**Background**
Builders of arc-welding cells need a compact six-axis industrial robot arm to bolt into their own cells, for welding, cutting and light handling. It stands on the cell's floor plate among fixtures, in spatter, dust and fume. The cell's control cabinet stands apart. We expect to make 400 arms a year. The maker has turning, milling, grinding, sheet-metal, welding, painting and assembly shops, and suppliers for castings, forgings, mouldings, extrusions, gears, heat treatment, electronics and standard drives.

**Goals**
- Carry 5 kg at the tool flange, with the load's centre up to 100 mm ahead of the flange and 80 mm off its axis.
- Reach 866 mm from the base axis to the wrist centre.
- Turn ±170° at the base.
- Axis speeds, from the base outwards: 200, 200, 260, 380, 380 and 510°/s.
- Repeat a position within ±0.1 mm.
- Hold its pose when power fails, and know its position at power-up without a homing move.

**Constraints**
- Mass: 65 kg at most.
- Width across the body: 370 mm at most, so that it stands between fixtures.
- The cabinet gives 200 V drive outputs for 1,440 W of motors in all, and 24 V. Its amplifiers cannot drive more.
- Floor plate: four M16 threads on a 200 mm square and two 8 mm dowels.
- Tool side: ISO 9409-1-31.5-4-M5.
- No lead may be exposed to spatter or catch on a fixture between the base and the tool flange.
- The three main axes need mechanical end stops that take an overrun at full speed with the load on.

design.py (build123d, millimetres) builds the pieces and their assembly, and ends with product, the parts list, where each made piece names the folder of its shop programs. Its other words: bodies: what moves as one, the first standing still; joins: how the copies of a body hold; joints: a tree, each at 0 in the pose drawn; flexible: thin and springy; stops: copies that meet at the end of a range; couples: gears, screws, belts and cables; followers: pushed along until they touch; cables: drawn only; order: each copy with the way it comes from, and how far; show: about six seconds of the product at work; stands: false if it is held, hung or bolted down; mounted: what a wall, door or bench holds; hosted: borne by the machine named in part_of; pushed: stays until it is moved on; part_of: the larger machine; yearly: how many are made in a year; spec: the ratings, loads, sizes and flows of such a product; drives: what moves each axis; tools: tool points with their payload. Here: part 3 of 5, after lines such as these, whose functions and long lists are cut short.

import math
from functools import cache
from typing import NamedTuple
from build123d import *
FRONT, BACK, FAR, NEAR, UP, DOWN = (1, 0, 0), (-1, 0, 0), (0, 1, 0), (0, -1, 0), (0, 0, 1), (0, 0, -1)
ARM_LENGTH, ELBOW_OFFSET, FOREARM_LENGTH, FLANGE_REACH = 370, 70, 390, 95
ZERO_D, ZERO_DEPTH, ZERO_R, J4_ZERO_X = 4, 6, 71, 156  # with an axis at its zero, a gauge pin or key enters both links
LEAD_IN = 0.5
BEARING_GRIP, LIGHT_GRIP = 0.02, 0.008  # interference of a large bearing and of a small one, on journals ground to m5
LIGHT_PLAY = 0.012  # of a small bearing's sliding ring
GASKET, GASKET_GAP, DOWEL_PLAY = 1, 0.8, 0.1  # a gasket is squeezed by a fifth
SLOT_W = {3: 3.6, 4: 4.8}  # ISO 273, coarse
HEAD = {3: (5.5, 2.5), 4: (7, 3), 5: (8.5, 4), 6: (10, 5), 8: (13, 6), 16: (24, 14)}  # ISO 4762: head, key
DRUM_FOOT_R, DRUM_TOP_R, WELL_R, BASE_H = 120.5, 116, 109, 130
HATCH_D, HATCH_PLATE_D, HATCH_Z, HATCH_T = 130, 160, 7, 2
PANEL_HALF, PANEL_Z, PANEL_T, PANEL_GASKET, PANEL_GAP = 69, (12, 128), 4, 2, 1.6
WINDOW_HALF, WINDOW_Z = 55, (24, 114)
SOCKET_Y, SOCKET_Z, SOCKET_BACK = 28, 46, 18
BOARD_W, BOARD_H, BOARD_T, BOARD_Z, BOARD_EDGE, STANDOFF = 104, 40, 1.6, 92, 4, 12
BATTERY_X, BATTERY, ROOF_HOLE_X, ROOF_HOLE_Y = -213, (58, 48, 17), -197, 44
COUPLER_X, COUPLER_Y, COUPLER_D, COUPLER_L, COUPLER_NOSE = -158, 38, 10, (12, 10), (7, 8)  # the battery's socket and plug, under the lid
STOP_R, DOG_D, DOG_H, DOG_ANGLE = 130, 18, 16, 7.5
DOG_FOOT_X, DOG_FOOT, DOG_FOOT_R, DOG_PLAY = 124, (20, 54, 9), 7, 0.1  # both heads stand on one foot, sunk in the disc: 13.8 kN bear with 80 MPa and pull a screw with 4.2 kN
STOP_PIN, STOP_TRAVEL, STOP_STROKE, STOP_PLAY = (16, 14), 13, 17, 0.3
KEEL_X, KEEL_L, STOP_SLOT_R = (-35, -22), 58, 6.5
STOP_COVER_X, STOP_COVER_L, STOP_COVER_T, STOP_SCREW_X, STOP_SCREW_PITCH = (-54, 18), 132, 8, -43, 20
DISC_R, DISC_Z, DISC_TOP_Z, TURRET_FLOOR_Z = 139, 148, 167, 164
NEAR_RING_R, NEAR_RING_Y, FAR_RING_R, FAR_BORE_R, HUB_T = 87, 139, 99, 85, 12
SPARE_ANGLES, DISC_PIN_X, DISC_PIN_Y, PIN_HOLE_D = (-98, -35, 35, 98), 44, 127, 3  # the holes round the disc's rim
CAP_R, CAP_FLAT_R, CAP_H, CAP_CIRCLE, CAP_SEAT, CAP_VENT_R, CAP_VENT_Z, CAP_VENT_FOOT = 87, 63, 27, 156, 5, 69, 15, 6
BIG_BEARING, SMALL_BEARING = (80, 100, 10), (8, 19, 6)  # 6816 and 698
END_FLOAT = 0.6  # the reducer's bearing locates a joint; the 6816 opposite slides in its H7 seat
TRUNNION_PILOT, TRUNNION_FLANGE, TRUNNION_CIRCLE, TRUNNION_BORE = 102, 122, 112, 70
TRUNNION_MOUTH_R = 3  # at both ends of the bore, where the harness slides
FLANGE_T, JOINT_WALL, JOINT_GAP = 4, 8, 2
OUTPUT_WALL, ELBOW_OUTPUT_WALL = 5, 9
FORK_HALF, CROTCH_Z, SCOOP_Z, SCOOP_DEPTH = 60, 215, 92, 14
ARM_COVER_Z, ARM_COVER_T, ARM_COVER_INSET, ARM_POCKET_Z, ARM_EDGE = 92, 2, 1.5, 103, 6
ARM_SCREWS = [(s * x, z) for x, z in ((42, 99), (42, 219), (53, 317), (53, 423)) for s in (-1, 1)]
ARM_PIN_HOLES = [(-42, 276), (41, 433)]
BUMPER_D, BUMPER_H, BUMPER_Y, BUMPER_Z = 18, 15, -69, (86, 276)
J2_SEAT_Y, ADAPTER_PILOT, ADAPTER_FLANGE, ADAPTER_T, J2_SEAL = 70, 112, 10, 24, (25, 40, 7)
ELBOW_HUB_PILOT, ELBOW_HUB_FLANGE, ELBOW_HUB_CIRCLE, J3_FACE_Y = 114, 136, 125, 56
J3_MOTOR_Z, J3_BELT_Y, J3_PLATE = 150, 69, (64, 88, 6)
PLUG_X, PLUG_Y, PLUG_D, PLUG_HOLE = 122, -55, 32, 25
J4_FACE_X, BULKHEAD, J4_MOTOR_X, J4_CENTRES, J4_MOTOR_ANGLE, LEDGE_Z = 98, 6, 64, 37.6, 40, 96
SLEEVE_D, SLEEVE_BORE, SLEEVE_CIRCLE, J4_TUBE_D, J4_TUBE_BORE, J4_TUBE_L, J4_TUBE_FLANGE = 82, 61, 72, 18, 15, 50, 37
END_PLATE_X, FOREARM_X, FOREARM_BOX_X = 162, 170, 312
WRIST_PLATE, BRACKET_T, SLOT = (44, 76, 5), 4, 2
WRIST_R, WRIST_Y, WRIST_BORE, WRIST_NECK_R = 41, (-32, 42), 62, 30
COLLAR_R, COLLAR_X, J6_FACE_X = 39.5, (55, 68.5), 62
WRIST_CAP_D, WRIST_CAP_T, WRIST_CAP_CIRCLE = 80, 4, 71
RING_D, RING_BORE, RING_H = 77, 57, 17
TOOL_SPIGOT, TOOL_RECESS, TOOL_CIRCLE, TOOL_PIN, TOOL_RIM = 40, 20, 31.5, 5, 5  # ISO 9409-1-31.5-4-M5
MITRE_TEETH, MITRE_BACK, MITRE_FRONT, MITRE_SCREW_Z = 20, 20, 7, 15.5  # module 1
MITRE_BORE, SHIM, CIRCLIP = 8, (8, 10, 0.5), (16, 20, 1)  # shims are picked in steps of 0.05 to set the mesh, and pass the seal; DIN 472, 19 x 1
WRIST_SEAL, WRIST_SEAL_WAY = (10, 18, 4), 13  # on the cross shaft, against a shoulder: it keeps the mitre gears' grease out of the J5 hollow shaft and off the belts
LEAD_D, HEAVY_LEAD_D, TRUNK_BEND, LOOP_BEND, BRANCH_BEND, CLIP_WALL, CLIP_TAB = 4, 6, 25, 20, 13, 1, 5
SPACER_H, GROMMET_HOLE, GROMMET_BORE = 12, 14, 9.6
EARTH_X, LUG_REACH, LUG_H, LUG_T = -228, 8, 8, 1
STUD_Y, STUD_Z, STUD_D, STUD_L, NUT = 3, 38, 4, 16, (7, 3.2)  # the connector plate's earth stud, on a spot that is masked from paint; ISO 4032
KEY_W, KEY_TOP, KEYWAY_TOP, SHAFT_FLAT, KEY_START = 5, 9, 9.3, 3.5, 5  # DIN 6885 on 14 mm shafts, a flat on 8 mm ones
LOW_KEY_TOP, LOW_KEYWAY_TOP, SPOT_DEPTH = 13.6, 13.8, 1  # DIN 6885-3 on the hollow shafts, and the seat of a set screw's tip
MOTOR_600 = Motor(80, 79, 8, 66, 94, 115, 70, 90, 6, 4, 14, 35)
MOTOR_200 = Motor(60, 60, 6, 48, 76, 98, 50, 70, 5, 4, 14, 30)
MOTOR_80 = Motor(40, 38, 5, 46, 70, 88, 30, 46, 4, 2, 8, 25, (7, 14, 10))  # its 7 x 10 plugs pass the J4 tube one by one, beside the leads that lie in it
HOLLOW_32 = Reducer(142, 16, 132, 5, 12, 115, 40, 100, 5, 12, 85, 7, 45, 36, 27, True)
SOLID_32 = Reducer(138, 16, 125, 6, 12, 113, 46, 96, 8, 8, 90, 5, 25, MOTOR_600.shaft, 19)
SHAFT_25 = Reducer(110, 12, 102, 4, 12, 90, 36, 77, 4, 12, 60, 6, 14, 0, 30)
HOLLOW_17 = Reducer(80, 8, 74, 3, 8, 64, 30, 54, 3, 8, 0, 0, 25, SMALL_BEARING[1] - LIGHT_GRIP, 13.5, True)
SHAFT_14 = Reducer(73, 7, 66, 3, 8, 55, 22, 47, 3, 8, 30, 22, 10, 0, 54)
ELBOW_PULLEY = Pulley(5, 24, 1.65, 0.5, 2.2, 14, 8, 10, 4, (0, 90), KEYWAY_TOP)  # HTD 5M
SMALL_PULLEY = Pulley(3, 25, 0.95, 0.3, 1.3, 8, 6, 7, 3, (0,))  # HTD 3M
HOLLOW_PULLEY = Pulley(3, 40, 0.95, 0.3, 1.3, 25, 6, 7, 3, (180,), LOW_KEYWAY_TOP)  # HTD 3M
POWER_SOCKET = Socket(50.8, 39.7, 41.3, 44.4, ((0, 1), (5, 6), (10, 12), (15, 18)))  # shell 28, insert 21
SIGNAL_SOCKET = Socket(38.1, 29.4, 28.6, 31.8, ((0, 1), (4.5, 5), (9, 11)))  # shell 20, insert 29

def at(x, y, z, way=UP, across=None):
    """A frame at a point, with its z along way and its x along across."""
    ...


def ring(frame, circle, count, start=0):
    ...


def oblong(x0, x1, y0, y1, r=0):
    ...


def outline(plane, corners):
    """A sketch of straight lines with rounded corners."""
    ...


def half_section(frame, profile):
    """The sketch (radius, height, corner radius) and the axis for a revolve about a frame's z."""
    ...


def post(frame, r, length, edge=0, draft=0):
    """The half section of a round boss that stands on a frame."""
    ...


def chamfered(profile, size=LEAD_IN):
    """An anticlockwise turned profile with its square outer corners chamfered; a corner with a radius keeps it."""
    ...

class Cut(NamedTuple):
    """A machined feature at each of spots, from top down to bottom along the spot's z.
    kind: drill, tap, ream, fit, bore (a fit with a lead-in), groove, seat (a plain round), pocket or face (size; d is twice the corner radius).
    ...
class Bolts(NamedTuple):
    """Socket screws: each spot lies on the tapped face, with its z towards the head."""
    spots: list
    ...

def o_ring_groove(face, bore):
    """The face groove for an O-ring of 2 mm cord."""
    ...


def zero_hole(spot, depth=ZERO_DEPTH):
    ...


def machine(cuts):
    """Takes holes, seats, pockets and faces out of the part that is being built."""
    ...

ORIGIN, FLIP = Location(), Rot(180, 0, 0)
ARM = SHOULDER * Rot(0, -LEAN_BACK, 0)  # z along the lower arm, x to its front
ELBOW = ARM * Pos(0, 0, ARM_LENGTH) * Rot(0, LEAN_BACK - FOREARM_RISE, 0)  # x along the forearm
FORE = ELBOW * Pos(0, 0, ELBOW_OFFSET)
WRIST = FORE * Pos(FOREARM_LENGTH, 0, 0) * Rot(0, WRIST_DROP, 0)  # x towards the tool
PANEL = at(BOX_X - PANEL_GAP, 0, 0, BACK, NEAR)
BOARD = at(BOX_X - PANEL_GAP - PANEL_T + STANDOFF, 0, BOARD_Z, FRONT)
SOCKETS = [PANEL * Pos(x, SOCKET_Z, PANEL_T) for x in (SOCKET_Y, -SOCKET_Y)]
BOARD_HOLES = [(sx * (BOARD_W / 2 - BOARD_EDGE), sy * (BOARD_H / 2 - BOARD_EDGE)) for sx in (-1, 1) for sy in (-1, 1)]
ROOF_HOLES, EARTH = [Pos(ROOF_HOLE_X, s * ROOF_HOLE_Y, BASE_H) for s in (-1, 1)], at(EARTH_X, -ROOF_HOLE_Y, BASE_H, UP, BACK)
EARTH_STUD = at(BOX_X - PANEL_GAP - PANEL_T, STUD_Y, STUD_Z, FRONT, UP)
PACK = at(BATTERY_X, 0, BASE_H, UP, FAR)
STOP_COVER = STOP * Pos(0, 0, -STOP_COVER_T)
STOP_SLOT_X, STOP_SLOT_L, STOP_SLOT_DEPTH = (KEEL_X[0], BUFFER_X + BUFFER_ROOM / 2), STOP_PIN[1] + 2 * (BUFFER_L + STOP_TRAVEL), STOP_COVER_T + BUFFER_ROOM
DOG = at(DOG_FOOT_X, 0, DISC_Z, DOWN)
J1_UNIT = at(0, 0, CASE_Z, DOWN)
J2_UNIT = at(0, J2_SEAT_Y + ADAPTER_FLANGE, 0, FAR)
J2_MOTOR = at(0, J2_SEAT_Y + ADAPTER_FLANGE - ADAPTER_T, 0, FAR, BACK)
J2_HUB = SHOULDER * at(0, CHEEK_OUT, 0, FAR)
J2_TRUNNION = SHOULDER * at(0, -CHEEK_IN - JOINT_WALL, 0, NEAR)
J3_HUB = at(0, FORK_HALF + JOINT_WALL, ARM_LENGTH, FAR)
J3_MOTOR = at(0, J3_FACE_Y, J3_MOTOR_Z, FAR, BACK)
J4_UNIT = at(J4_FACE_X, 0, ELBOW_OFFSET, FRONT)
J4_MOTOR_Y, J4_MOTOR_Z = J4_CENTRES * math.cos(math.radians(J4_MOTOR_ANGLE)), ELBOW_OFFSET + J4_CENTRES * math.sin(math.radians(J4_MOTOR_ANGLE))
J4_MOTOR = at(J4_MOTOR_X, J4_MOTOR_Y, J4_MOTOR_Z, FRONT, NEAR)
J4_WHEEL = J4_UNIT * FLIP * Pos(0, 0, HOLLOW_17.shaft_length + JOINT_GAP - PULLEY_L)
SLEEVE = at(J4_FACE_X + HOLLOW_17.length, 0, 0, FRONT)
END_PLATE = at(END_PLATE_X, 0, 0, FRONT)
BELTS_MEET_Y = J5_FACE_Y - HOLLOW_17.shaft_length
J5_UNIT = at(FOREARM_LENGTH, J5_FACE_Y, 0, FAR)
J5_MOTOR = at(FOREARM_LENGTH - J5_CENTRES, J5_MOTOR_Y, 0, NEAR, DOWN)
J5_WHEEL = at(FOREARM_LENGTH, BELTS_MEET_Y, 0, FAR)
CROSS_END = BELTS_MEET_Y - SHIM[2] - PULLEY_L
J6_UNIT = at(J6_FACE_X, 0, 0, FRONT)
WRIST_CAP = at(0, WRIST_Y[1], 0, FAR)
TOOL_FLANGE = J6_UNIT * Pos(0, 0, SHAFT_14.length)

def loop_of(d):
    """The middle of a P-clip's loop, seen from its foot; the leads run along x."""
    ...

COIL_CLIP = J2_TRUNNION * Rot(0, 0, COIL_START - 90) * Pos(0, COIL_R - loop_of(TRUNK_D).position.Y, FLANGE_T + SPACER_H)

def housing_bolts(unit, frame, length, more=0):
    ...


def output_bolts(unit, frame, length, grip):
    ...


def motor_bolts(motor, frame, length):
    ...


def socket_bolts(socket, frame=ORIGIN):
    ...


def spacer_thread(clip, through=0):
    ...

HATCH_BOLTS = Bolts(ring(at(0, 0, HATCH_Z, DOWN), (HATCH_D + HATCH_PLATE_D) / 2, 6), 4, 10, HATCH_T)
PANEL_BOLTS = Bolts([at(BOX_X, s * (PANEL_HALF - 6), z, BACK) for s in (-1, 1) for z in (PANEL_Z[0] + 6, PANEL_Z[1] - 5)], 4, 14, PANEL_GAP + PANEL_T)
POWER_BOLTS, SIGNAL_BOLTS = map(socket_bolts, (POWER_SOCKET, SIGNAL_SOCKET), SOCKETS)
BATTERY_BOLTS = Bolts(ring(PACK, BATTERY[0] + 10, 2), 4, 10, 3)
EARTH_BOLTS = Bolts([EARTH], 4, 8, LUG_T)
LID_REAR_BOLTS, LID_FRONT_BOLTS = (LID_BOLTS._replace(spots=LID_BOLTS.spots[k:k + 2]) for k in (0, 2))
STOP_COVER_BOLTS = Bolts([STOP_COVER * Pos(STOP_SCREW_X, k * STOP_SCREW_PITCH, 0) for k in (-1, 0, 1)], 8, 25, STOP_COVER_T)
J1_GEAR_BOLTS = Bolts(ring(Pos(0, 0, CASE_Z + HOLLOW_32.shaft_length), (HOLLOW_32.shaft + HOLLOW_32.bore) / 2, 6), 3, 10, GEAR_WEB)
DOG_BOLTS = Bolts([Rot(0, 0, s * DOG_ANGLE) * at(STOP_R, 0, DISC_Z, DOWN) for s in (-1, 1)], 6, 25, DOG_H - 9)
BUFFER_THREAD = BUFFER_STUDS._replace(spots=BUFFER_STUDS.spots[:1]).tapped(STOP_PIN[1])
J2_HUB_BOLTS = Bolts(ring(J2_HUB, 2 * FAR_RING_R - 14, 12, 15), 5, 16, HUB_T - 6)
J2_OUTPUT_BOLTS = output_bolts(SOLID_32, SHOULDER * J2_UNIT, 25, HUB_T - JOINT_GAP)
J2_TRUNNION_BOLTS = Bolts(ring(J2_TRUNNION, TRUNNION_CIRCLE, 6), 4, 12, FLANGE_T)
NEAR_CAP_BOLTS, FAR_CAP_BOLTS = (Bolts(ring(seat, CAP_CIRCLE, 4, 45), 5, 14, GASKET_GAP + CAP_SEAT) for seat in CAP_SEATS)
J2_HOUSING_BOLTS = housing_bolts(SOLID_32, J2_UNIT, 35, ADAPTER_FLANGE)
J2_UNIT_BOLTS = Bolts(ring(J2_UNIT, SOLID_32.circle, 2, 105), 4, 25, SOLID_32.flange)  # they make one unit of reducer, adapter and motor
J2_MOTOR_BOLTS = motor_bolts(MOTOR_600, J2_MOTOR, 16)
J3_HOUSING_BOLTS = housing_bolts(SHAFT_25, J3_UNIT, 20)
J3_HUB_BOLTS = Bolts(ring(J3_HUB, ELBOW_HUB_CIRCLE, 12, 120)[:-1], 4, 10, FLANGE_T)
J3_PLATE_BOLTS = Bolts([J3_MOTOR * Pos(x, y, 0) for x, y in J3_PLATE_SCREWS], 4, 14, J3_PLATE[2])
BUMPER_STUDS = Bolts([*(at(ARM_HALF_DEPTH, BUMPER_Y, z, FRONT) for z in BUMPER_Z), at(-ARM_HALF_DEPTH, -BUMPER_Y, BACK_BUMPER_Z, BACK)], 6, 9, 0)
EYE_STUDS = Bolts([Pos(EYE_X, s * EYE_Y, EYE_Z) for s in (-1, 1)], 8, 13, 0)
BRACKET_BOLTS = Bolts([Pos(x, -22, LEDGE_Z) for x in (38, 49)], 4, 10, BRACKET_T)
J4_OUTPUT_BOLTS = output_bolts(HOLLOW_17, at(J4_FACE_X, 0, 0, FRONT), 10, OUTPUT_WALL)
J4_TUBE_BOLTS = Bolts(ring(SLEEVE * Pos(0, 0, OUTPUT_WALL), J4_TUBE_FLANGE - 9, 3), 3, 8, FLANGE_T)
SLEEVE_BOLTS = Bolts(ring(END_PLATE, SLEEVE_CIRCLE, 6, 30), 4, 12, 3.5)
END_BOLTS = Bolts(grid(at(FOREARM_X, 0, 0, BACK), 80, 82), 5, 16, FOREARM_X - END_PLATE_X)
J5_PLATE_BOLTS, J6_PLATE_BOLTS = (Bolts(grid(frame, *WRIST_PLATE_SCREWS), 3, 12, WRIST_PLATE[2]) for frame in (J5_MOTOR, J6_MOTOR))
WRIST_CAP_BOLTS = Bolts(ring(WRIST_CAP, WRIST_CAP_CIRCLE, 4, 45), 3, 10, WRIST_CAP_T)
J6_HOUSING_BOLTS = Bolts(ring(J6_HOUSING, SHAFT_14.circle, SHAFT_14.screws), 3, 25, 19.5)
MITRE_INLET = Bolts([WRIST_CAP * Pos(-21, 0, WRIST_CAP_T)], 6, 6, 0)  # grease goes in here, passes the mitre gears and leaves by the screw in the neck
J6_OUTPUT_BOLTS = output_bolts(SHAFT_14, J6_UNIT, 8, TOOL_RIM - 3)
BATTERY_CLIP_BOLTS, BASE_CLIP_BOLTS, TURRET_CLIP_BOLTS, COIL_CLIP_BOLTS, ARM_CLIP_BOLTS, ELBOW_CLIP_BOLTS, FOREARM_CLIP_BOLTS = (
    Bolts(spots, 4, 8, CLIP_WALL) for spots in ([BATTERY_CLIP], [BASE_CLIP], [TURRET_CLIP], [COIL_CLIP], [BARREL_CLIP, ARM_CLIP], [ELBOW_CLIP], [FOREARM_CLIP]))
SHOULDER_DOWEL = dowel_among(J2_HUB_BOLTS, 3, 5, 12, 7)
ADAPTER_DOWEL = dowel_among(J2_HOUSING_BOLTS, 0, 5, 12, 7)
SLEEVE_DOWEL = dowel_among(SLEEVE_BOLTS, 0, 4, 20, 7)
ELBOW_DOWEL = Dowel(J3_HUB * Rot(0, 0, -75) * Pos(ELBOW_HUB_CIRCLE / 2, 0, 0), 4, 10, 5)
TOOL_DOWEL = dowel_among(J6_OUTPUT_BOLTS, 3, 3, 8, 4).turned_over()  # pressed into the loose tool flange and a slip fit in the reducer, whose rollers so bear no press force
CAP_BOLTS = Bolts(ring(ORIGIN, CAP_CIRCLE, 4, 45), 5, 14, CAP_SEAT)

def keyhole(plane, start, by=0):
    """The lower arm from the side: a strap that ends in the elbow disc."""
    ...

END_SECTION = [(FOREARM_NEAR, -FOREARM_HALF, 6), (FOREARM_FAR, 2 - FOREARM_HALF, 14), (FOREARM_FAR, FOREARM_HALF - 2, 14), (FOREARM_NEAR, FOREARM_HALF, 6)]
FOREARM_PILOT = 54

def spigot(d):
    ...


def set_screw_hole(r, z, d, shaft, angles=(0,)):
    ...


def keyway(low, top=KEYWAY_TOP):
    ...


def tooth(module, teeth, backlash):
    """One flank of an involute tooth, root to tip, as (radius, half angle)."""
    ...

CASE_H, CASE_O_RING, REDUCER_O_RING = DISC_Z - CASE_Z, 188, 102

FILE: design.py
SHOULDER_HUB_PROFILE = chamfered([(0, JOINT_GAP), (SOLID_32.output / 2, JOINT_GAP), (SOLID_32.output / 2, -FLANGE_T), (spigot(2 * FAR_BORE_R), -FLANGE_T), (spigot(2 * FAR_BORE_R), 0), (FAR_RING_R, 0), (FAR_RING_R, HUB_T), (0, HUB_T)])
SHOULDER_HUB_CUTS = [J2_HUB_BOLTS.seen_from(J2_HUB).passing(HUB_T), J2_HUB_BOLTS.seen_from(J2_HUB).sunk(HUB_T - J2_HUB_BOLTS.grip), SHOULDER_DOWEL.seen_from(J2_HUB).passing(HUB_T),
                     J2_OUTPUT_BOLTS.seen_from(J2_HUB).passing(), FAR_CAP_BOLTS.seen_from(J2_HUB).tapped()]


def make_shoulder_hub():
    with BuildPart() as hub:
        revolve(*half_section(ORIGIN, SHOULDER_HUB_PROFILE))
        machine(SHOULDER_HUB_CUTS)
    return hub.part


ADAPTER_WELL = ADAPTER_T - SOLID_32.boss_length - 0.5
J2_SEAL_Z, J2_SET_SCREW_Z = ADAPTER_WELL - J2_SEAL[2], 8
ADAPTER_PROFILE = chamfered([
    (MOTOR_600.pilot / 2, 0), (spigot(ADAPTER_PILOT), 0), (spigot(ADAPTER_PILOT), ADAPTER_T - ADAPTER_FLANGE), (SOLID_32.d / 2, ADAPTER_T - ADAPTER_FLANGE), (SOLID_32.d / 2, ADAPTER_T), (SOLID_32.boss / 2, ADAPTER_T),
    (SOLID_32.boss / 2, ADAPTER_WELL), (J2_SEAL[1] / 2, ADAPTER_WELL), (J2_SEAL[1] / 2, J2_SEAL_Z), (J2_SEAL[1] / 2 - 4, J2_SEAL_Z), (J2_SEAL[1] / 2 - 4, 4), (MOTOR_600.pilot / 2, 4)])
ADAPTER_CUTS = [J2_HOUSING_BOLTS.seen_from(J2_MOTOR).passing(ADAPTER_FLANGE), ADAPTER_DOWEL.seen_from(J2_MOTOR).passing(ADAPTER_FLANGE),
                J2_MOTOR_BOLTS.seen_from(J2_MOTOR).tapped(), J2_UNIT_BOLTS.seen_from(J2_MOTOR).tapped(ADAPTER_FLANGE), o_ring_groove(Pos(0, 0, ADAPTER_T), REDUCER_O_RING),
                Cut("drill", [at(-ADAPTER_PILOT / 2, 0, J2_SET_SCREW_Z, BACK)], 5, 0, (J2_SEAL[0] + 3 - ADAPTER_PILOT) / 2)]  # the key's way to the hub's set screw


def make_j2_motor_adapter():
    with BuildPart() as adapter:
        revolve(*half_section(ORIGIN, ADAPTER_PROFILE))
        machine(ADAPTER_CUTS)
    return adapter.part


JOURNAL_R, JOURNAL_Z = (BIG_BEARING[0] + BEARING_GRIP) / 2, -JOINT_WALL - JOINT_GAP - BIG_BEARING[2]
TRUNNION_PROFILE = chamfered([
    (TRUNNION_BORE / 2, JOURNAL_Z, TRUNNION_MOUTH_R), (JOURNAL_R, JOURNAL_Z), (JOURNAL_R, -JOINT_WALL - JOINT_GAP), (BIG_BEARING[0] / 2 + 2.5, -JOINT_WALL - JOINT_GAP), (BIG_BEARING[0] / 2 + 2.5, -JOINT_WALL),
    (spigot(TRUNNION_PILOT), -JOINT_WALL), (spigot(TRUNNION_PILOT), 0), (TRUNNION_FLANGE / 2, 0), (TRUNNION_FLANGE / 2, FLANGE_T), (TRUNNION_BORE / 2, FLANGE_T, TRUNNION_MOUTH_R)])
TRUNNION_CUTS = [J2_TRUNNION_BOLTS.seen_from(J2_TRUNNION).passing(),
                 spacer_thread(J2_TRUNNION.inverse() * COIL_CLIP)]  # at J2 this thread lies low at the rear; at J3 it stays empty


def make_trunnion():
    with BuildPart() as trunnion:
        revolve(*half_section(ORIGIN, TRUNNION_PROFILE))
        machine(TRUNNION_CUTS)
    return trunnion.part


ELBOW_HUB_Z = J3_FACE_Y - FORK_HALF - JOINT_WALL
ELBOW_HUB_PROFILE = chamfered([(SHAFT_25.boss / 2, ELBOW_HUB_Z), (spigot(ELBOW_HUB_PILOT), ELBOW_HUB_Z), (spigot(ELBOW_HUB_PILOT), 0), (ELBOW_HUB_FLANGE / 2, 0), (ELBOW_HUB_FLANGE / 2, FLANGE_T), (SHAFT_25.boss / 2, FLANGE_T)])
ELBOW_HUB_CUTS = [J3_HUB_BOLTS.seen_from(J3_HUB).passing(), J3_HOUSING_BOLTS.seen_from(J3_HUB).tapped(FLANGE_T - ELBOW_HUB_Z), ELBOW_DOWEL.seen_from(J3_HUB).passing(FLANGE_T),
                  Cut("pocket", [Pos(0, 48, 0)], 12, FLANGE_T, -LEAD_IN, (44, 66))]  # the belt's way out


def make_elbow_hub():
    with BuildPart() as hub:
        revolve(*half_section(ORIGIN, ELBOW_HUB_PROFILE))
        machine(ELBOW_HUB_CUTS)
    return hub.part


def pulley_profile(pulley):
    end = pulley.hub + pulley.width
    return chamfered([(pulley.bore / 2, 0), (pulley.hub_r, 0), (pulley.hub_r, pulley.hub), (pulley.r, pulley.hub), (pulley.r, end), (pulley.bore / 2, end)], 0.3)


def pulley_cuts(pulley):
    return [set_screw_hole(pulley.hub_r, pulley.hub / 2, pulley.screw, pulley.bore, pulley.screws)]


def toothed_pulley(pulley):
    (_, *root), (_, *tip) = pulley.groove()
    with BuildSketch() as groove:
        with BuildLine():
            Line(root[-1], tip[0])
            ThreePointArc(*tip)
            Line(tip[-1], (pulley.hub_r, 0))
            mirror(about=Plane.XZ)
            ThreePointArc(root[-1], root[0], (root[-1].X, -root[-1].Y))
        make_face()
    with BuildPart() as wheel:
        revolve(*half_section(ORIGIN, pulley_profile(pulley)))
        with BuildSketch(Plane.XY.offset(pulley.hub)):
            with PolarLocations(0, pulley.teeth):
                add(groove.sketch)
        extrude(amount=pulley.width, mode=Mode.SUBTRACT)
        if pulley.keyway:
            extrude(keyway(0, pulley.keyway), pulley.hub + pulley.width, mode=Mode.SUBTRACT)
        machine(pulley_cuts(pulley))
    return wheel.part


def make_elbow_pulley():
    return toothed_pulley(ELBOW_PULLEY)


def make_small_pulley():
    return toothed_pulley(SMALL_PULLEY)


def make_hollow_pulley():
    return toothed_pulley(HOLLOW_PULLEY)


SLEEVE_L = END_PLATE_X - J4_FACE_X - HOLLOW_17.length
SLEEVE_PROFILE = chamfered([(J4_TUBE_D / 2, 0), (HOLLOW_17.output / 2, 0), (HOLLOW_17.output / 2, -3), (SLEEVE_D / 2, -3), (SLEEVE_D / 2, SLEEVE_L), (SLEEVE_BORE / 2, SLEEVE_L), (SLEEVE_BORE / 2, OUTPUT_WALL), (J4_TUBE_D / 2, OUTPUT_WALL)])
SLEEVE_CUTS = [J4_TUBE_BOLTS.seen_from(SLEEVE).tapped(OUTPUT_WALL), J4_OUTPUT_BOLTS.seen_from(SLEEVE).passing(), SLEEVE_BOLTS.seen_from(SLEEVE).tapped(), SLEEVE_DOWEL.seen_from(SLEEVE).reamed(),
               zero_hole(SLEEVE.inverse() * at(J4_ZERO_X, -SLEEVE_D / 2, 0, NEAR))]


def make_roll_sleeve():
    with BuildPart() as sleeve:
        revolve(*half_section(ORIGIN, SLEEVE_PROFILE))
        machine(SLEEVE_CUTS)
    return sleeve.part


J4_TUBE_PROFILE = chamfered([(J4_TUBE_BORE / 2, -J4_TUBE_L), (J4_TUBE_D / 2 - 0.1, -J4_TUBE_L), (J4_TUBE_D / 2 - 0.1, OUTPUT_WALL), (J4_TUBE_FLANGE / 2, OUTPUT_WALL),
                             (J4_TUBE_FLANGE / 2, OUTPUT_WALL + FLANGE_T), (J4_TUBE_BORE / 2, OUTPUT_WALL + FLANGE_T)], 0.4)
J4_TUBE_CUTS = [J4_TUBE_BOLTS.seen_from(SLEEVE).passing()]


def make_j4_cable_tube():
    with BuildPart() as tube:
        revolve(*half_section(ORIGIN, J4_TUBE_PROFILE))
        machine(J4_TUBE_CUTS)
    return tube.part


# The near bearing locates the cross shaft: its outer ring is pressed onto a circlip, and its inner ring slides on and is shut in by the pulley.
# The far bearing is pressed onto the shaft, and floats in the cap. No ring is pressed or pulled through the balls
CROSS_R, CROSS_NEAR_R, CROSS_STUB_R = (SMALL_BEARING[0] + LIGHT_GRIP) / 2, (SMALL_BEARING[0] - LIGHT_PLAY) / 2, spigot(SMALL_PULLEY.bore)
CROSS_COLLAR, CROSS_TOP = BELTS_MEET_Y + SMALL_BEARING[2] + SHIM[2], MITRE_BACK + SMALL_BEARING[2]
CROSS_PROFILE = chamfered([(0, CROSS_END), (CROSS_STUB_R, CROSS_END), (CROSS_STUB_R, BELTS_MEET_Y - LEAD_IN), (CROSS_NEAR_R, BELTS_MEET_Y), (CROSS_NEAR_R, CROSS_COLLAR), (WRIST_SEAL[0] / 2, CROSS_COLLAR),
                           (WRIST_SEAL[0] / 2, MITRE_FRONT), (CROSS_R, MITRE_FRONT), (CROSS_R, CROSS_TOP), (0, CROSS_TOP)], 0.3)
CROSS_CUTS = [Cut("pocket", [at(SHAFT_FLAT, 0, z, FRONT) for z in (CROSS_END + SMALL_PULLEY.hub / 2, MITRE_SCREW_Z)], 4, 1, 0, (12, 4.5))]


def make_cross_shaft():
    with BuildPart() as shaft:
        revolve(*half_section(ORIGIN, CROSS_PROFILE))
        machine(CROSS_CUTS)
    return shaft.part


CAP_BOSS_Z, CAP_SEAT_Z, CAP_SEAT_R = MITRE_BACK - WRIST_Y[1], CROSS_TOP + END_FLOAT - WRIST_Y[1], (SMALL_BEARING[1] + LIGHT_PLAY) / 2
WRIST_CAP_PROFILE = chamfered([(0, CAP_SEAT_Z + 2), (8, CAP_SEAT_Z + 2), (8, CAP_SEAT_Z), (CAP_SEAT_R, CAP_SEAT_Z), (CAP_SEAT_R, CAP_BOSS_Z), (13, CAP_BOSS_Z), (13, -2), (spigot(WRIST_BORE), -2),
                               (spigot(WRIST_BORE), 0), (WRIST_CAP_D / 2, 0), (WRIST_CAP_D / 2, WRIST_CAP_T), (0, WRIST_CAP_T)])
WRIST_CAP_CUTS = [WRIST_CAP_BOLTS.seen_from(WRIST_CAP).passing(), MITRE_INLET.seen_from(WRIST_CAP).tapped(),
                  Bolts(ring(Pos(0, 0, WRIST_CAP_T), WRIST_CAP_CIRCLE, 2, 90), 3, WRIST_CAP_T, 0).tapped()]  # two of its screws jack it off the sealant


def make_wrist_cap():
    with BuildPart() as cap:
        revolve(*half_section(ORIGIN, WRIST_CAP_PROFILE))
        machine(WRIST_CAP_CUTS)
    return cap.part


RING_PROFILE = chamfered([(RING_BORE / 2, 0), (RING_D / 2, 0), (RING_D / 2, RING_H - 1.2), (RING_D / 2 - 1.2, RING_H), (RING_BORE / 2, RING_H)], 0.3)
RING_BOLTS = J6_HOUSING_BOLTS.seen_from(J6_UNIT)._replace(grip=J6_HOUSING_BOLTS.grip - SHAFT_14.flange)
RING_CUTS = [RING_BOLTS.passing(RING_H), RING_BOLTS.sunk(RING_H - RING_BOLTS.grip),
             zero_hole(Pos(SHAFT_14.circle / 2, 0, RING_H))]  # a two-pin gauge joins it to the tool flange's pin hole


def make_flange_ring():
    with BuildPart() as clamp:
        revolve(*half_section(ORIGIN, RING_PROFILE))
        machine(RING_CUTS)
    return clamp.part


TOOL_H, OUTPUT_PILOT = FLANGE_REACH - J6_FACE_X - SHAFT_14.length, 22
TOOL_PROFILE = chamfered([(0, -2), (spigot(OUTPUT_PILOT), -2), (spigot(OUTPUT_PILOT), 0), (SHAFT_14.output / 2, 0), (SHAFT_14.output / 2, TOOL_RIM), (TOOL_SPIGOT / 2, TOOL_RIM), (TOOL_SPIGOT / 2, TOOL_H),
                          (TOOL_RECESS / 2, TOOL_H), (TOOL_RECESS / 2, TOOL_H - 6), (0, TOOL_H - 6)])
TOOL_CUTS = [J6_OUTPUT_BOLTS.seen_from(TOOL_FLANGE).passing(TOOL_RIM), J6_OUTPUT_BOLTS.seen_from(TOOL_FLANGE).sunk(3)._replace(d=6),
             Cut("ream", [TOOL_DOWEL.seen_from(TOOL_FLANGE).turned_over().spot], TOOL_DOWEL.d, TOOL_RIM, -1),
             Bolts(ring(Pos(0, 0, TOOL_H), TOOL_CIRCLE, 4, 45), 5, TOOL_H, 0).tapped(), Cut("ream", [Pos(TOOL_CIRCLE / 2, 0, TOOL_H)], TOOL_PIN, 0, -7)]


def make_tool_flange():
    with BuildPart() as flange:
        revolve(*half_section(ORIGIN, TOOL_PROFILE))
        machine(TOOL_CUTS)
    return flange.part


# ---------------------------------------------------------------- plates, sheet covers, gaskets and the board

DOG_PLAN = oblong(-DOG_FOOT[0] / 2, DOG_FOOT[0] / 2, -DOG_FOOT[1] / 2, DOG_FOOT[1] / 2, DOG_FOOT_R)
DOG_HEADS = DOG_BOLTS.seen_from(DOG)
DOG_CUTS = [DOG_HEADS.sunk(DOG_H - DOG_HEADS.grip), DOG_HEADS.passing()._replace(bottom=-DOG_FOOT[2] - LEAD_IN)]


def make_stop_dog():
    with BuildPart() as dog:
        extrude(outline(Plane.XY.offset(STOP_PLAY), DOG_PLAN), -DOG_FOOT[2] - STOP_PLAY)
        for spot in DOG_HEADS.spots:
            revolve(*post(Pos(spot.position) * Pos(0, 0, STOP_PLAY), DOG_D / 2, DOG_H - STOP_PLAY))
        levels = dog.edges().group_by(Axis.Z)
        chamfer(levels[0] + levels[-1], LEAD_IN)
        machine(DOG_CUTS)
    return dog.part


STOP_PIN_PLAN = oblong(-STOP_PIN[0] / 2, STOP_PIN[0] / 2, -STOP_PIN[1] / 2, STOP_PIN[1] / 2, 2)
STOP_FOOT_SIDE = [(KEEL_X[0], -KEEL_L / 2, 5), (KEEL_X[1], -KEEL_L / 2, 2), (KEEL_X[1], -STOP_PIN[1] / 2, STOP_SLOT_R - 0.1), (STOP_SLOT_X[1], -STOP_PIN[1] / 2, 2)]
STOP_FOOT_PLAN = STOP_FOOT_SIDE + [(x, -y, r) for x, y, r in reversed(STOP_FOOT_SIDE)]
STOP_PIN_TOP, STOP_FOOT_TOP = DISC_Z - BASE_H - JOINT_GAP, -STOP_COVER_T - STOP_PLAY


def make_stop_pin():  # a peg on a web, and the keel across the web's outer end
    with BuildPart() as pin:
        extrude(outline(Plane.XY.offset(-STOP_SLOT_DEPTH), STOP_FOOT_PLAN), STOP_FOOT_TOP + STOP_SLOT_DEPTH)
        extrude(outline(Plane.XY.offset(STOP_FOOT_TOP), STOP_PIN_PLAN), STOP_PIN_TOP - STOP_FOOT_TOP)
        levels = pin.edges().group_by(Axis.Z)
        chamfer(levels[0] + levels[-1], LEAD_IN)
        machine([BUFFER_THREAD])
    return pin.part


STOP_COVER_CUTS = [STOP_COVER_BOLTS.seen_from(STOP_COVER).passing(), *(bolts.seen_from(STOP_COVER).tapped(STOP_COVER_T) for bolts in (LID_FRONT_BOLTS, BATTERY_CLIP_BOLTS))]


def make_stop_cover():  # it lies flush in a recess under the battery lid, holds the pin's keel down and keeps spatter out of the slot
    with BuildPart() as cover:
        with BuildSketch():
            add(outline(Plane.XY, oblong(*STOP_COVER_X, -STOP_COVER_L / 2, STOP_COVER_L / 2, STOP_SLOT_R)))
            RectangleRounded(STOP_PIN[0] + 2, STOP_PIN[1] + 2 * (STOP_TRAVEL + STOP_STROKE + 1), 4, mode=Mode.SUBTRACT)
        extrude(amount=STOP_COVER_T)
        machine(STOP_COVER_CUTS)
    return cover.part


END_PLATE_T, END_SPIGOT, END_RECESS, END_WEB, END_WAY = FOREARM_X - END_PLATE_X, 2.5, 46, 6, 30
END_PLATE_CUTS = [Cut("seat", [ORIGIN], END_RECESS, END_PLATE_T + END_SPIGOT, END_WEB - END_SPIGOT), Cut("bore", [at(0, 0, -END_SPIGOT, DOWN)], END_WAY, 0, -END_WEB - LEAD_IN),
                  END_BOLTS.seen_from(END_PLATE).passing(),
                  SLEEVE_BOLTS.seen_from(END_PLATE).passing(END_PLATE_T), SLEEVE_BOLTS.seen_from(END_PLATE).sunk(END_PLATE_T - SLEEVE_BOLTS.grip), SLEEVE_DOWEL.seen_from(END_PLATE).passing(END_PLATE_T)]


def make_forearm_end_plate():
    with BuildPart() as plate:
        extrude(outline(Plane.XY, END_SECTION), END_PLATE_T)
        revolve(*half_section(ORIGIN, chamfered(oblong(0, spigot(SLEEVE_BORE), -END_SPIGOT, 1))))
        revolve(*half_section(ORIGIN, chamfered(oblong(0, spigot(FOREARM_PILOT), 1, END_PLATE_T + END_SPIGOT))))
        machine(END_PLATE_CUTS)
    return plate.part


def slots(bolts, frame):
    """Slots along y, which set a belt's tension."""
    wide = SLOT_W[bolts.d]
    return Cut("pocket", bolts.seen_from(frame).spots, wide, bolts.grip, 0, (wide, wide + SLOT))


def motor_seat(motor, frame, thickness):
    """The pilot hole and the threads that take a motor."""
    return [Cut("seat", [frame], motor.pilot + 0.3, thickness, 0), motor_bolts(motor, frame, 0).tapped(thickness)]


HATCH = at(0, 0, HATCH_Z, DOWN)


def make_bottom_plate():
    with BuildPart() as plate:
        with BuildSketch():
            Circle(HATCH_PLATE_D / 2)
        extrude(amount=HATCH_T)
        machine([HATCH_BOLTS.seen_from(HATCH).passing()])
    return plate.part


STANDOFF_D = 4.2
STANDOFFS = [BOARD * Pos(x, y, -STANDOFF) for x, y in BOARD_HOLES]
PANEL_CUTS = [PANEL_BOLTS.seen_from(PANEL).passing(), *(bolts.seen_from(PANEL).tapped(PANEL_T) for bolts in (POWER_BOLTS, SIGNAL_BOLTS)),
              *(Cut("seat", [PANEL.inverse() * frame], socket.d + 1, 0, -PANEL_T) for socket, frame in zip((POWER_SOCKET, SIGNAL_SOCKET), SOCKETS)),
              Cut("ream", [PANEL.inverse() * frame * FLIP for frame in STANDOFFS], STANDOFF_D, 0, -PANEL_T - 1), Cut("ream", [PANEL.inverse() * EARTH_STUD * FLIP], STUD_D, 0, -PANEL_T - 1)]


def make_connector_plate():
    with BuildPart() as plate:
        extrude(outline(Plane.XY, oblong(-PANEL_HALF, PANEL_HALF, *PANEL_Z, 4)), PANEL_T)
        machine(PANEL_CUTS)
    return plate.part


PANEL_SEAT = PANEL * Pos(0, 0, -PANEL_GAP)


def make_connector_gasket():
    with BuildPart() as gasket:
        extrude(outline(Plane.XY, oblong(-PANEL_HALF, PANEL_HALF, *PANEL_Z, 4)), PANEL_GASKET)
        extrude(outline(Plane.XY, oblong(-WINDOW_HALF, WINDOW_HALF, *WINDOW_Z, 5)), PANEL_GASKET, mode=Mode.SUBTRACT)
        machine([PANEL_BOLTS.seen_from(PANEL_SEAT).passing()])
    return gasket.part


ARM_COVER_BOLTS = Bolts([Pos(x, z, 0) for x, z in ARM_SCREWS], 4, 10, ARM_COVER_T)


def make_arm_cover():
    with BuildPart() as cover:
        extrude(keyhole(Plane.XY, ARM_COVER_Z, ARM_COVER_INSET), ARM_COVER_T)
        machine([ARM_COVER_BOLTS.passing(), Cut("drill", [Pos(x, z, 0) for x, z in ARM_PIN_HOLES], PIN_HOLE_D, ARM_COVER_T, 0)])
    return cover.part

def make_arm_gasket():
    with BuildPart() as gasket:
        with BuildSketch():
            add(keyhole(Plane.XY, ARM_COVER_Z, ARM_COVER_INSET))
            add(keyhole(Plane.XY, ARM_POCKET_Z + 2, 13), mode=Mode.SUBTRACT)
        extrude(amount=GASKET)
        machine([ARM_COVER_BOLTS.passing()])
    return gasket.part


def make_cap_gasket():
    with BuildPart() as gasket:
        with BuildSketch():
            Circle(CAP_R - 0.5)
            Circle(CAP_CIRCLE / 2 - 7, mode=Mode.SUBTRACT)
        extrude(amount=GASKET)
        machine([CAP_BOLTS.passing()])
    return gasket.part


J3_PLATE_CUTS = [slots(J3_PLATE_BOLTS, J3_MOTOR), *motor_seat(MOTOR_200, ORIGIN, J3_PLATE[2])]


def make_j3_motor_plate():
    with BuildPart() as plate:
        with BuildSketch():
            RectangleRounded(J3_PLATE[0], J3_PLATE[1], 6)
        extrude(amount=J3_PLATE[2])
        machine(J3_PLATE_CUTS)
    return plate.part


WRIST_PLATE_CUTS = [slots(J5_PLATE_BOLTS, J5_MOTOR), *motor_seat(MOTOR_80, ORIGIN, WRIST_PLATE[2])]


def make_wrist_motor_plate():
    with BuildPart() as plate:
        with BuildSketch():
            RectangleRounded(WRIST_PLATE[1], WRIST_PLATE[0], 4)
        extrude(amount=WRIST_PLATE[2])
        machine(WRIST_PLATE_CUTS)
    return plate.part


BRACKET_TAB, BRACKET_FOOT = (11, 32), 37
BRACKET = at(J4_MOTOR_X + BRACKET_T, 0, 0, BACK, NEAR)
BRACKET_CUTS = motor_seat(MOTOR_80, BRACKET.inverse() * J4_MOTOR, BRACKET_T)


def bracket_leg(tab_end):
    """The bracket's upright leg: the motor's square, an arm that passes over the harness, and the root of the foot."""
    x0, x1, low, high = (round(v) for v in (-J4_MOTOR_Y - 20, 22 - J4_MOTOR_Y, J4_MOTOR_Z - 21, J4_MOTOR_Z + 21))
    arm = low + 6
    return [(x0, low, 2), (x1, low, 2), (x1, arm, 2), (BRACKET_TAB[1], arm, 2), (BRACKET_TAB[1], tab_end), (BRACKET_TAB[0], tab_end), (BRACKET_TAB[0], arm + 11, 1.5), (x1 + 13, arm + 11, 1.5), (x1, high, 2), (x0, high, 2)]


def make_j4_motor_bracket():
    t = BRACKET_T
    foot = [(LEDGE_Z - t, 0), (LEDGE_Z + t, 0, 2 * t), (LEDGE_Z + t, BRACKET_FOOT), (LEDGE_Z, BRACKET_FOOT), (LEDGE_Z, t, t), (LEDGE_Z - t, t)]
    with BuildPart() as bracket:
        extrude(outline(Plane.XY, bracket_leg(LEDGE_Z - t)), t)
        extrude(outline(Plane.YZ.offset(BRACKET_TAB[0]), foot), BRACKET_TAB[1] - BRACKET_TAB[0])
        machine([*BRACKET_CUTS, slots(BRACKET_BOLTS, BRACKET)])
    return bracket.part


def make_encoder_board():
    with BuildPart() as board:
        with BuildSketch():
            Rectangle(BOARD_W, BOARD_H)
            with Locations(*BOARD_HOLES):
                Circle(1.6, mode=Mode.SUBTRACT)
        extrude(amount=BOARD_T)
    return board.part


# ---------------------------------------------------------------- bought units
# Motors and reducers have the envelopes of their size series, not one maker's; their windings, teeth, rollers and seals, and the belts' teeth, are left out
# The reducers come sealed and greased for their life; the maker's own gears, at J1 and in the wrist, have a grease inlet and an outlet

RUN, SPLINE_WALL = 0.04, 6  # play inside a bought unit; a reducer's end wall


def motor_block(motor, start, end, room):
    """A length of a motor's case, with its corners relieved for the screws and a room for what turns in it."""
    with BuildPart() as block:
        with BuildSketch(Plane.XY.offset(-end)):
            Rectangle(motor.square, motor.square)
            Rectangle(motor.corners, motor.corners, rotation=45, mode=Mode.INTERSECT)
        extrude(amount=end - start)
        machine([Cut("seat", [ORIGIN], room, -start - 4, 4 - end), Cut("seat", [ORIGIN], motor.shaft + 2 * RUN, 0, 4 - motor.length)])
    return block.part


def plug_frames(motor):
    """The middles of a motor's power plug and encoder plug."""
    return [Pos((motor.square + motor.plug[0]) / 2, 0, z) for z in (7 - motor.stator, 9 - motor.length)]


def make_motor_stator(motor):
    with BuildPart() as stator:
        with BuildSketch():
            RectangleRounded(motor.square, motor.square, 3)
        extrude(amount=-motor.flange)
        revolve(*post(ORIGIN, spigot(motor.pilot), 2.5, 0.3))
        add(motor_block(motor, motor.flange, motor.stator, motor.square / 2 + 1))
        with Locations(plug_frames(motor)[0]):
            Box(*motor.plug)
        machine([motor_bolts(motor, ORIGIN, 0).passing(), Cut("seat", [ORIGIN], motor.shaft + 2 * RUN, 3, -motor.flange)])
    return stator.part


def make_motor_brake(motor):
    return motor_block(motor, motor.stator, motor.brake, motor.square * 0.7)


def make_motor_encoder(motor):
    with BuildPart() as encoder:
        add(motor_block(motor, motor.brake, motor.length, motor.square * 0.7))
        with Locations(plug_frames(motor)[1]):
            Box(*motor.plug)
    return encoder.part


def drive_end(d, low, high, top=KEY_TOP):
    """Gives the shaft that is being built its key or its flat."""
    if d == MOTOR_80.shaft:
        extrude(outline(Plane.XY.offset(low), oblong(SHAFT_FLAT, d, -d, d)), high - low, mode=Mode.SUBTRACT)
    else:
        extrude(outline(Plane.XY.offset(low), oblong(0, top, -spigot(KEY_W), spigot(KEY_W))), high - low)


def make_motor_rotor(motor):
    with BuildPart() as rotor:
        revolve(*post(Pos(0, 0, 5 - motor.length), (motor.shaft - 0.01) / 2, motor.length - 5 + motor.shaft_length))
        revolve(*post(Pos(0, 0, 4.1 - motor.stator), motor.square / 4, motor.stator - motor.flange - 8.2))  # magnets
        revolve(*post(Pos(0, 0, 10 - motor.brake), motor.square / 3, 3))  # brake disc
        revolve(*post(Pos(0, 0, 8 - motor.length), motor.square / 3, 1))  # code disc
        drive_end(motor.shaft, KEY_START, motor.shaft_length)
    return rotor.part


def spline_sizes(unit):
    """The radii of a reducer's flexspline and roller race, and the height at which its teeth end."""
    return unit.output * 0.33, unit.output * 0.45, unit.length - SPLINE_WALL - 1


def make_flexspline(unit):
    """The mounting flange, with the outer race and the flexspline."""
    spline, race, end = spline_sizes(unit)
    shaft = unit.shaft / 2 + RUN
    boss = [(shaft, -unit.boss_length), (spigot(unit.boss), -unit.boss_length), (spigot(unit.boss), 0)] if unit.boss else [(shaft, 0)]
    with BuildPart() as housing:
        revolve(*half_section(ORIGIN, [*boss, (spigot(unit.d), 0, LEAD_IN), (spigot(unit.d), unit.flange, LEAD_IN), (race + RUN, unit.flange), (race + RUN, 2), (spline + 0.8, 2), (spline + 0.8, end), (spline, end), (spline, 2), (shaft, 2)]))
        machine([housing_bolts(unit, ORIGIN, 0).passing()])
        if unit is SOLID_32:
            machine([J2_UNIT_BOLTS.seen_from(J2_UNIT).passing()])
    return housing.part


def output_threads(unit):
    return output_bolts(unit, ORIGIN, 2 * unit.output_screw, 0).tapped()


def make_circular_spline(unit):
    """The output flange, with the inner race and the circular spline."""
    spline, race, end = spline_sizes(unit)
    r, top = spigot(unit.output), unit.length
    middle = [(unit.shaft / 2 + RUN, top), (unit.shaft / 2 + RUN, end + 1)] if unit.hollow else [(OUTPUT_PILOT / 2, top, LEAD_IN), (OUTPUT_PILOT / 2, top - 3), (0, top - 3), (0, end + 1)]
    with BuildPart() as output:
        revolve(*half_section(ORIGIN, [(spline + 1, 2 + RUN), (race, 2 + RUN), (race, unit.flange + 0.5), (r, unit.flange + 0.5), (r, top, LEAD_IN), *middle, (spline + 1, end + 1)]))
        machine([output_threads(unit)])
        if unit is SHAFT_14:
            machine([TOOL_DOWEL.seen_from(J6_UNIT).passing(TOOL_DOWEL.length - TOOL_DOWEL.deep + 1)])
    return output.part


INPUT_THREADS = {HOLLOW_32: J1_GEAR_BOLTS.seen_from(J1_UNIT).tapped(),
                 SOLID_32: Cut("tap", [at(-SOLID_32.shaft / 2, 0, J2_SET_SCREW_Z - ADAPTER_T, BACK)], 4, 0, (SOLID_32.bore - SOLID_32.shaft) / 2 - LEAD_IN)}


def make_wave_generator(unit):
    spline, _, end = spline_sizes(unit)
    r, start, top = (unit.shaft - 0.01) / 2, -unit.shaft_length, unit.length - 1 if unit.hollow else end + 0.5
    with BuildPart() as generator:
        revolve(*half_section(ORIGIN, [(unit.bore / 2, start), (r, start, LEAD_IN), (r, end - 8), (spline - RUN, end - 8), (spline - RUN, end), (r, end), (r, top), (unit.bore / 2, top)]))
        if unit in INPUT_THREADS:
            machine([INPUT_THREADS[unit]])
        if unit is SOLID_32:
            extrude(keyway(start), top - start, mode=Mode.SUBTRACT)
        elif unit is HOLLOW_17:  # the key, a set screw's seat for the pulley either way round, and the circlip's groove
            drive_end(unit.shaft, -6, -LEAD_IN, LOW_KEY_TOP)
            seats = [at(-unit.shaft / 2, 0, (frame.inverse() * wheel * Pos(0, 0, HOLLOW_PULLEY.hub / 2)).position.Z, BACK) for frame, wheel in ((J4_UNIT, J4_WHEEL), (J5_UNIT, J5_WHEEL))]
            machine([Cut("seat", [ORIGIN], unit.bore, 0, start), Cut("seat", seats, HOLLOW_PULLEY.screw + 0.1, 0, -SPOT_DEPTH),
                     Cut("seat", [Pos(0, 0, start + SMALL_BEARING[2])], CIRCLIP[1], CIRCLIP[2], -0.1)])
        elif unit is SHAFT_14:  # the mitre gear's seat, with a shoulder for its thrust
            shoulder = MITRE_BACK + SHIM[2] - J6_FACE_X
            machine([Cut("groove", [ORIGIN], unit.shaft + 1, shoulder, start, cored=MITRE_BORE - 0.01)])
            chamfer(generator.edges().group_by(Axis.Z)[0], 0.3)
            drive_end(MITRE_BORE, start, shoulder)
        elif not unit.bore:
            drive_end(unit.shaft, start, start + 18)
    return generator.part


def make_bearing_ring(size, outer):
    bore, d, width = size
    wall = (d - bore) * 0.16
    radii = (bore / 2 + wall + RUN, d / 2) if outer else (bore / 2, bore / 2 + wall)
    with BuildPart() as race:
        revolve(*half_section(ORIGIN, chamfered(oblong(*radii, 0, width), 0.3)))
        if outer:  # its seals lie below the faces
            machine([Cut("seat", [FLIP, Pos(0, 0, width)], d - 2 * wall, 0, -0.4)])
    return race.part


def make_lip_seal(size):
    r, outer, width = size[0] / 2 - 0.2, size[1] / 2 + 0.1, size[2]
    with BuildPart() as seal:
        revolve(*half_section(ORIGIN, [(r + 1, 0), (outer, 0, 0.6), (outer, width), (outer - 1.5, width), (outer - 1.5, 1.5), (r + 2.5, 1.5), (r + 1.5, width - 1), (r + 0.6, width - 1), (r, width - 1.6)]))
    return seal.part


def make_o_ring(bore):
    with BuildPart() as seal:
        Torus(bore / 2 + 1, 1)
    return seal.part


def make_belt(driver, driven, centres):
    """A toothed belt's back, from a pulley on the origin to one on +x."""
    with BuildPart() as belt:
        with BuildSketch(Plane.XY.offset(driver.hub + 0.5)):
            for back, mode in ((driver.pitch * 0.35, Mode.ADD), (0.02, Mode.SUBTRACT)):
                a, b = driver.r + back, driven.r + back
                s = (a - b) / centres
                c = math.sqrt(1 - s * s)
                with BuildLine():
                    ThreePointArc((a * s, a * c), (-a, 0), (a * s, -a * c))
                    Line((a * s, -a * c), (centres + b * s, -b * c))
                    ThreePointArc((centres + b * s, -b * c), (centres + b, 0), (centres + b * s, b * c))
                    Line((centres + b * s, b * c), (a * s, a * c))
                make_face(mode=mode)
        extrude(amount=driver.width - 1)
    return belt.part


MITRE_THREAD = Cut("tap", [at(8, 0, MITRE_SCREW_Z, FRONT)], 3, 0, -5)


def make_mitre_gear():
    """The apex of its pitch cone is the origin."""
    r, cone = MITRE_TEETH / 2, MITRE_TEETH / 2 * math.sqrt(2)
    flank = [(radius * math.cos(a) - cone, radius * math.sin(a)) for radius, a in tooth(1, 2 * cone, 0.1)]
    section = [(-1.6, -flank[0][1]), *((x, -y) for x, y in flank[1:]), *flank[:0:-1], (-1.6, flank[0][1])]
    with BuildPart() as one:
        loft([outline(Plane((r * f, 0, r * f), x_dir=(1, 0, -1), z_dir=(1, 0, 1)), [(x * f, y * f) for x, y in section]) for f in (0.7, 1)], ruled=True)
    with BuildPart() as gear:
        revolve(*half_section(ORIGIN, [(4, MITRE_FRONT), (5.85, MITRE_FRONT), (9.1, 10.9), (8, 12), (8, MITRE_BACK - 1), (5.5, MITRE_BACK - 1), (5.5, MITRE_BACK), (4, MITRE_BACK)]))
        with PolarLocations(0, MITRE_TEETH):
            add(one.part)
        machine([MITRE_THREAD, Cut("bore", [at(0, 0, MITRE_FRONT, DOWN)], 2 * CROSS_R + LIGHT_GRIP, 0, MITRE_FRONT - MITRE_BACK)])
    return gear.part


def make_socket(size):
    back, thread, mouth = size.d / 2, size.thread / 2, size.thread / 2 - 2.5
    with BuildPart() as socket:
        with BuildSketch(Plane.XY.offset(GASKET_GAP)):
            RectangleRounded(size.flange, size.flange, 4)
        extrude(amount=socket_bolts(size).grip - GASKET_GAP)
        revolve(*half_section(ORIGIN, [(0, -SOCKET_BACK), (back, -SOCKET_BACK), (back, 1), (thread, 1), (thread, 18), (mouth, 18), (mouth, 5), (0, 5)]))
        with Locations((0, mouth - 0.5, 11)):  # the key
            Box(2, 2, 12)
        with BuildSketch(Plane.XY.offset(5)):
            for r, pins in size.pins:
                with PolarLocations(r, pins):
                    Circle(0.8)
        extrude(amount=8)
        machine([socket_bolts(size).passing()])
    return socket.part


def make_socket_gasket(size):
    with BuildPart() as gasket:
        with BuildSketch():
            RectangleRounded(size.flange, size.flange, 4)
            Circle(size.d / 2 + 0.5, mode=Mode.SUBTRACT)
        extrude(amount=GASKET)
        machine([socket_bolts(size).passing()])
    return gasket.part


def make_circlip():
    with BuildPart() as clip:
        with BuildSketch():
            Circle(CIRCLIP[1] / 2)
            Circle(CIRCLIP[0] / 2, mode=Mode.SUBTRACT)
            Rectangle(CIRCLIP[1], 5, align=(Align.MIN, Align.CENTER), mode=Mode.SUBTRACT)
        extrude(amount=CIRCLIP[2])
    return clip.part


def make_grommet(wall):
    """Its flange lies on z = 0, and its lip snaps behind the wall."""
    r, bore = GROMMET_HOLE / 2, GROMMET_BORE / 2
    with BuildPart() as grommet:
        revolve(*half_section(ORIGIN, [(bore, -wall - 1.5), (r - 0.5, -wall - 1.5), (r + 0.6, -wall), (r, -wall), (r, 0), (r + 2, 0), (r + 2, 2, 1), (bore, 2, 1)]))
    return grommet.part


def make_earth_lug():
    """A right-angle ring terminal."""
    with BuildPart() as lug:
        extrude(outline(Plane.XY, oblong(-LUG_REACH - 3, 4, -4, 4, 3)), LUG_T)
        revolve(*post(Pos(-LUG_REACH, 0, 0), 2, LUG_H))
        machine([EARTH_BOLTS.seen_from(EARTH).passing()])
    return lug.part


def make_battery_pack():
    with BuildPart() as pack:
        with BuildSketch():
            RectangleRounded(*BATTERY[:2], 3)
        extrude(amount=BATTERY[2])
        with BuildSketch():
            SlotOverall(BATTERY[0] + 22, 12)
        extrude(amount=BATTERY_BOLTS.grip)
        machine([BATTERY_BOLTS.seen_from(PACK).passing()])
    return pack.part


def plug_nose(play, mode):
    """The keyed nose of the battery's plug, or its room in the socket."""
    r, length = COUPLER_NOSE[0] / 2 + play, COUPLER_NOSE[1] + play
    revolve(*post(FLIP, r, length), mode=mode)
    extrude(outline(Plane.XY, oblong(-1 - play, 1 + play, 0, r + 0.5)), -length, mode=mode)


def make_battery_socket():
    with BuildPart() as socket:
        revolve(*post(FLIP, COUPLER_D / 2, COUPLER_L[0], 1))
        plug_nose(RUN, Mode.SUBTRACT)
    return socket.part


def make_battery_plug():
    with BuildPart() as plug:
        revolve(*post(ORIGIN, COUPLER_D / 2 - 0.5, COUPLER_L[1], 1))
        plug_nose(0, Mode.ADD)
    return plug.part


def make_earth_stud():
    with BuildPart() as stud:
        revolve(*post(ORIGIN, STUD_D / 2, STUD_L))
        chamfer(stud.edges().group_by(Axis.Z)[-1], LEAD_IN)
    return stud.part


def make_earth_nut():
    with BuildPart() as nut:
        with BuildSketch():
            RegularPolygon(NUT[0] / 2, 6, major_radius=False)
            Circle(STUD_D / 2, mode=Mode.SUBTRACT)
        extrude(amount=NUT[1])
    return nut.part


def make_clip(d):
    """A P-clip."""
    _, reach, rise = loop_of(d).position
    with BuildPart() as clip:
        with BuildSketch(Plane.YZ):
            with Locations((-CLIP_TAB, 0)):
                Rectangle(rise + 2 * CLIP_TAB - 1, CLIP_WALL, align=Align.MIN)
            with Locations((reach, rise)):
                Circle(rise)
                Circle(rise - CLIP_WALL, mode=Mode.SUBTRACT)
        extrude(amount=4.5, both=True)
        machine([Bolts([ORIGIN], 4, 0, CLIP_WALL).passing()])
    return clip.part


def make_spacer():
    with BuildPart() as spacer:
        with BuildSketch():
            RegularPolygon(3.5, 6, major_radius=False)
        extrude(amount=-SPACER_H)
        revolve(*post(FLIP, 2, SPACER_H + 6))
        machine([Cut("seat", [ORIGIN], 4, 0, -9)])
    return spacer.part


def make_bush(bore, d, length):
    """A washer or a standoff."""
    with BuildPart() as bush:
        revolve(*half_section(ORIGIN, oblong(bore / 2, d / 2, 0, length)))
    return bush.part


# ---------------------------------------------------------------- bought fittings that show, and screws

def make_lifting_eye():
    """JIS B 1168, M8."""
    with BuildPart() as eye:
        with Locations((0, 0, 17.5)):
            Torus(13.15, 3.15, rotation=(90, 0, 0))
        revolve(*half_section(ORIGIN, [(0, -EYE_STUDS.length), (4, -EYE_STUDS.length), (4, 0), (8, 0), (8, 2), (5, 6), (0, 6)]))
    return eye.part


def make_bumper(d=BUMPER_D, high=BUMPER_H, stud=BUMPER_STUDS):
    with BuildPart() as bumper:
        revolve(*post(ORIGIN, d / 2, high, round(d / 7, 1)))
        revolve(*post(FLIP, stud.d / 2, stud.length))
    return bumper.part


def make_neck_plug():
    grip = PLUG_HOLE / 2 + 0.15
    with BuildPart() as plug:
        revolve(*half_section(ORIGIN, [(0, 0), (grip - 2, 0), (grip - 2, -8), (grip, -8, 1), (grip, 0), (PLUG_D / 2, 0), (PLUG_D / 2, 2.5, 2), (0, 2.5)]))
    return plug.part


@cache
def make_screw(d, length):
    head, key = HEAD[d]
    with BuildPart() as screw:
        revolve(*half_section(ORIGIN, [(0, -length), (d / 2 - 0.4, -length), (d / 2, 0.4 - length), (d / 2, 0), (head / 2, 0), (head / 2, 0.9 * d), (head / 2 - 0.1 * d, d), (0, d)]))
        with BuildSketch(Plane.XY.offset(d)):
            RegularPolygon(key / 2, 6, major_radius=False)
        extrude(amount=-0.55 * d, mode=Mode.SUBTRACT)
    return screw.part


@cache
def make_set_screw(d, length):
    with BuildPart() as screw:
        revolve(*half_section(ORIGIN, [(0, -length), (d / 2 - 0.4, -length), (d / 2, 0.4 - length), (d / 2, 0), (0, 0)]))
        with BuildSketch():
            RegularPolygon(d / 4, 6, major_radius=False)
        extrude(amount=-2, mode=Mode.SUBTRACT)
    return screw.part


def make_dowel(d, length):
    with BuildPart() as pin:
        revolve(*half_section(ORIGIN, chamfered(oblong(0, d / 2, 0, length), d / 10)))
    return pin.part


# ---------------------------------------------------------------- where the copies go

FRAMES = {"base": ORIGIN, "turret": ORIGIN, "J1 input": ORIGIN, "arm": ARM, "elbow": ELBOW, "forearm": FORE, "wrist": WRIST, "flange": WRIST}
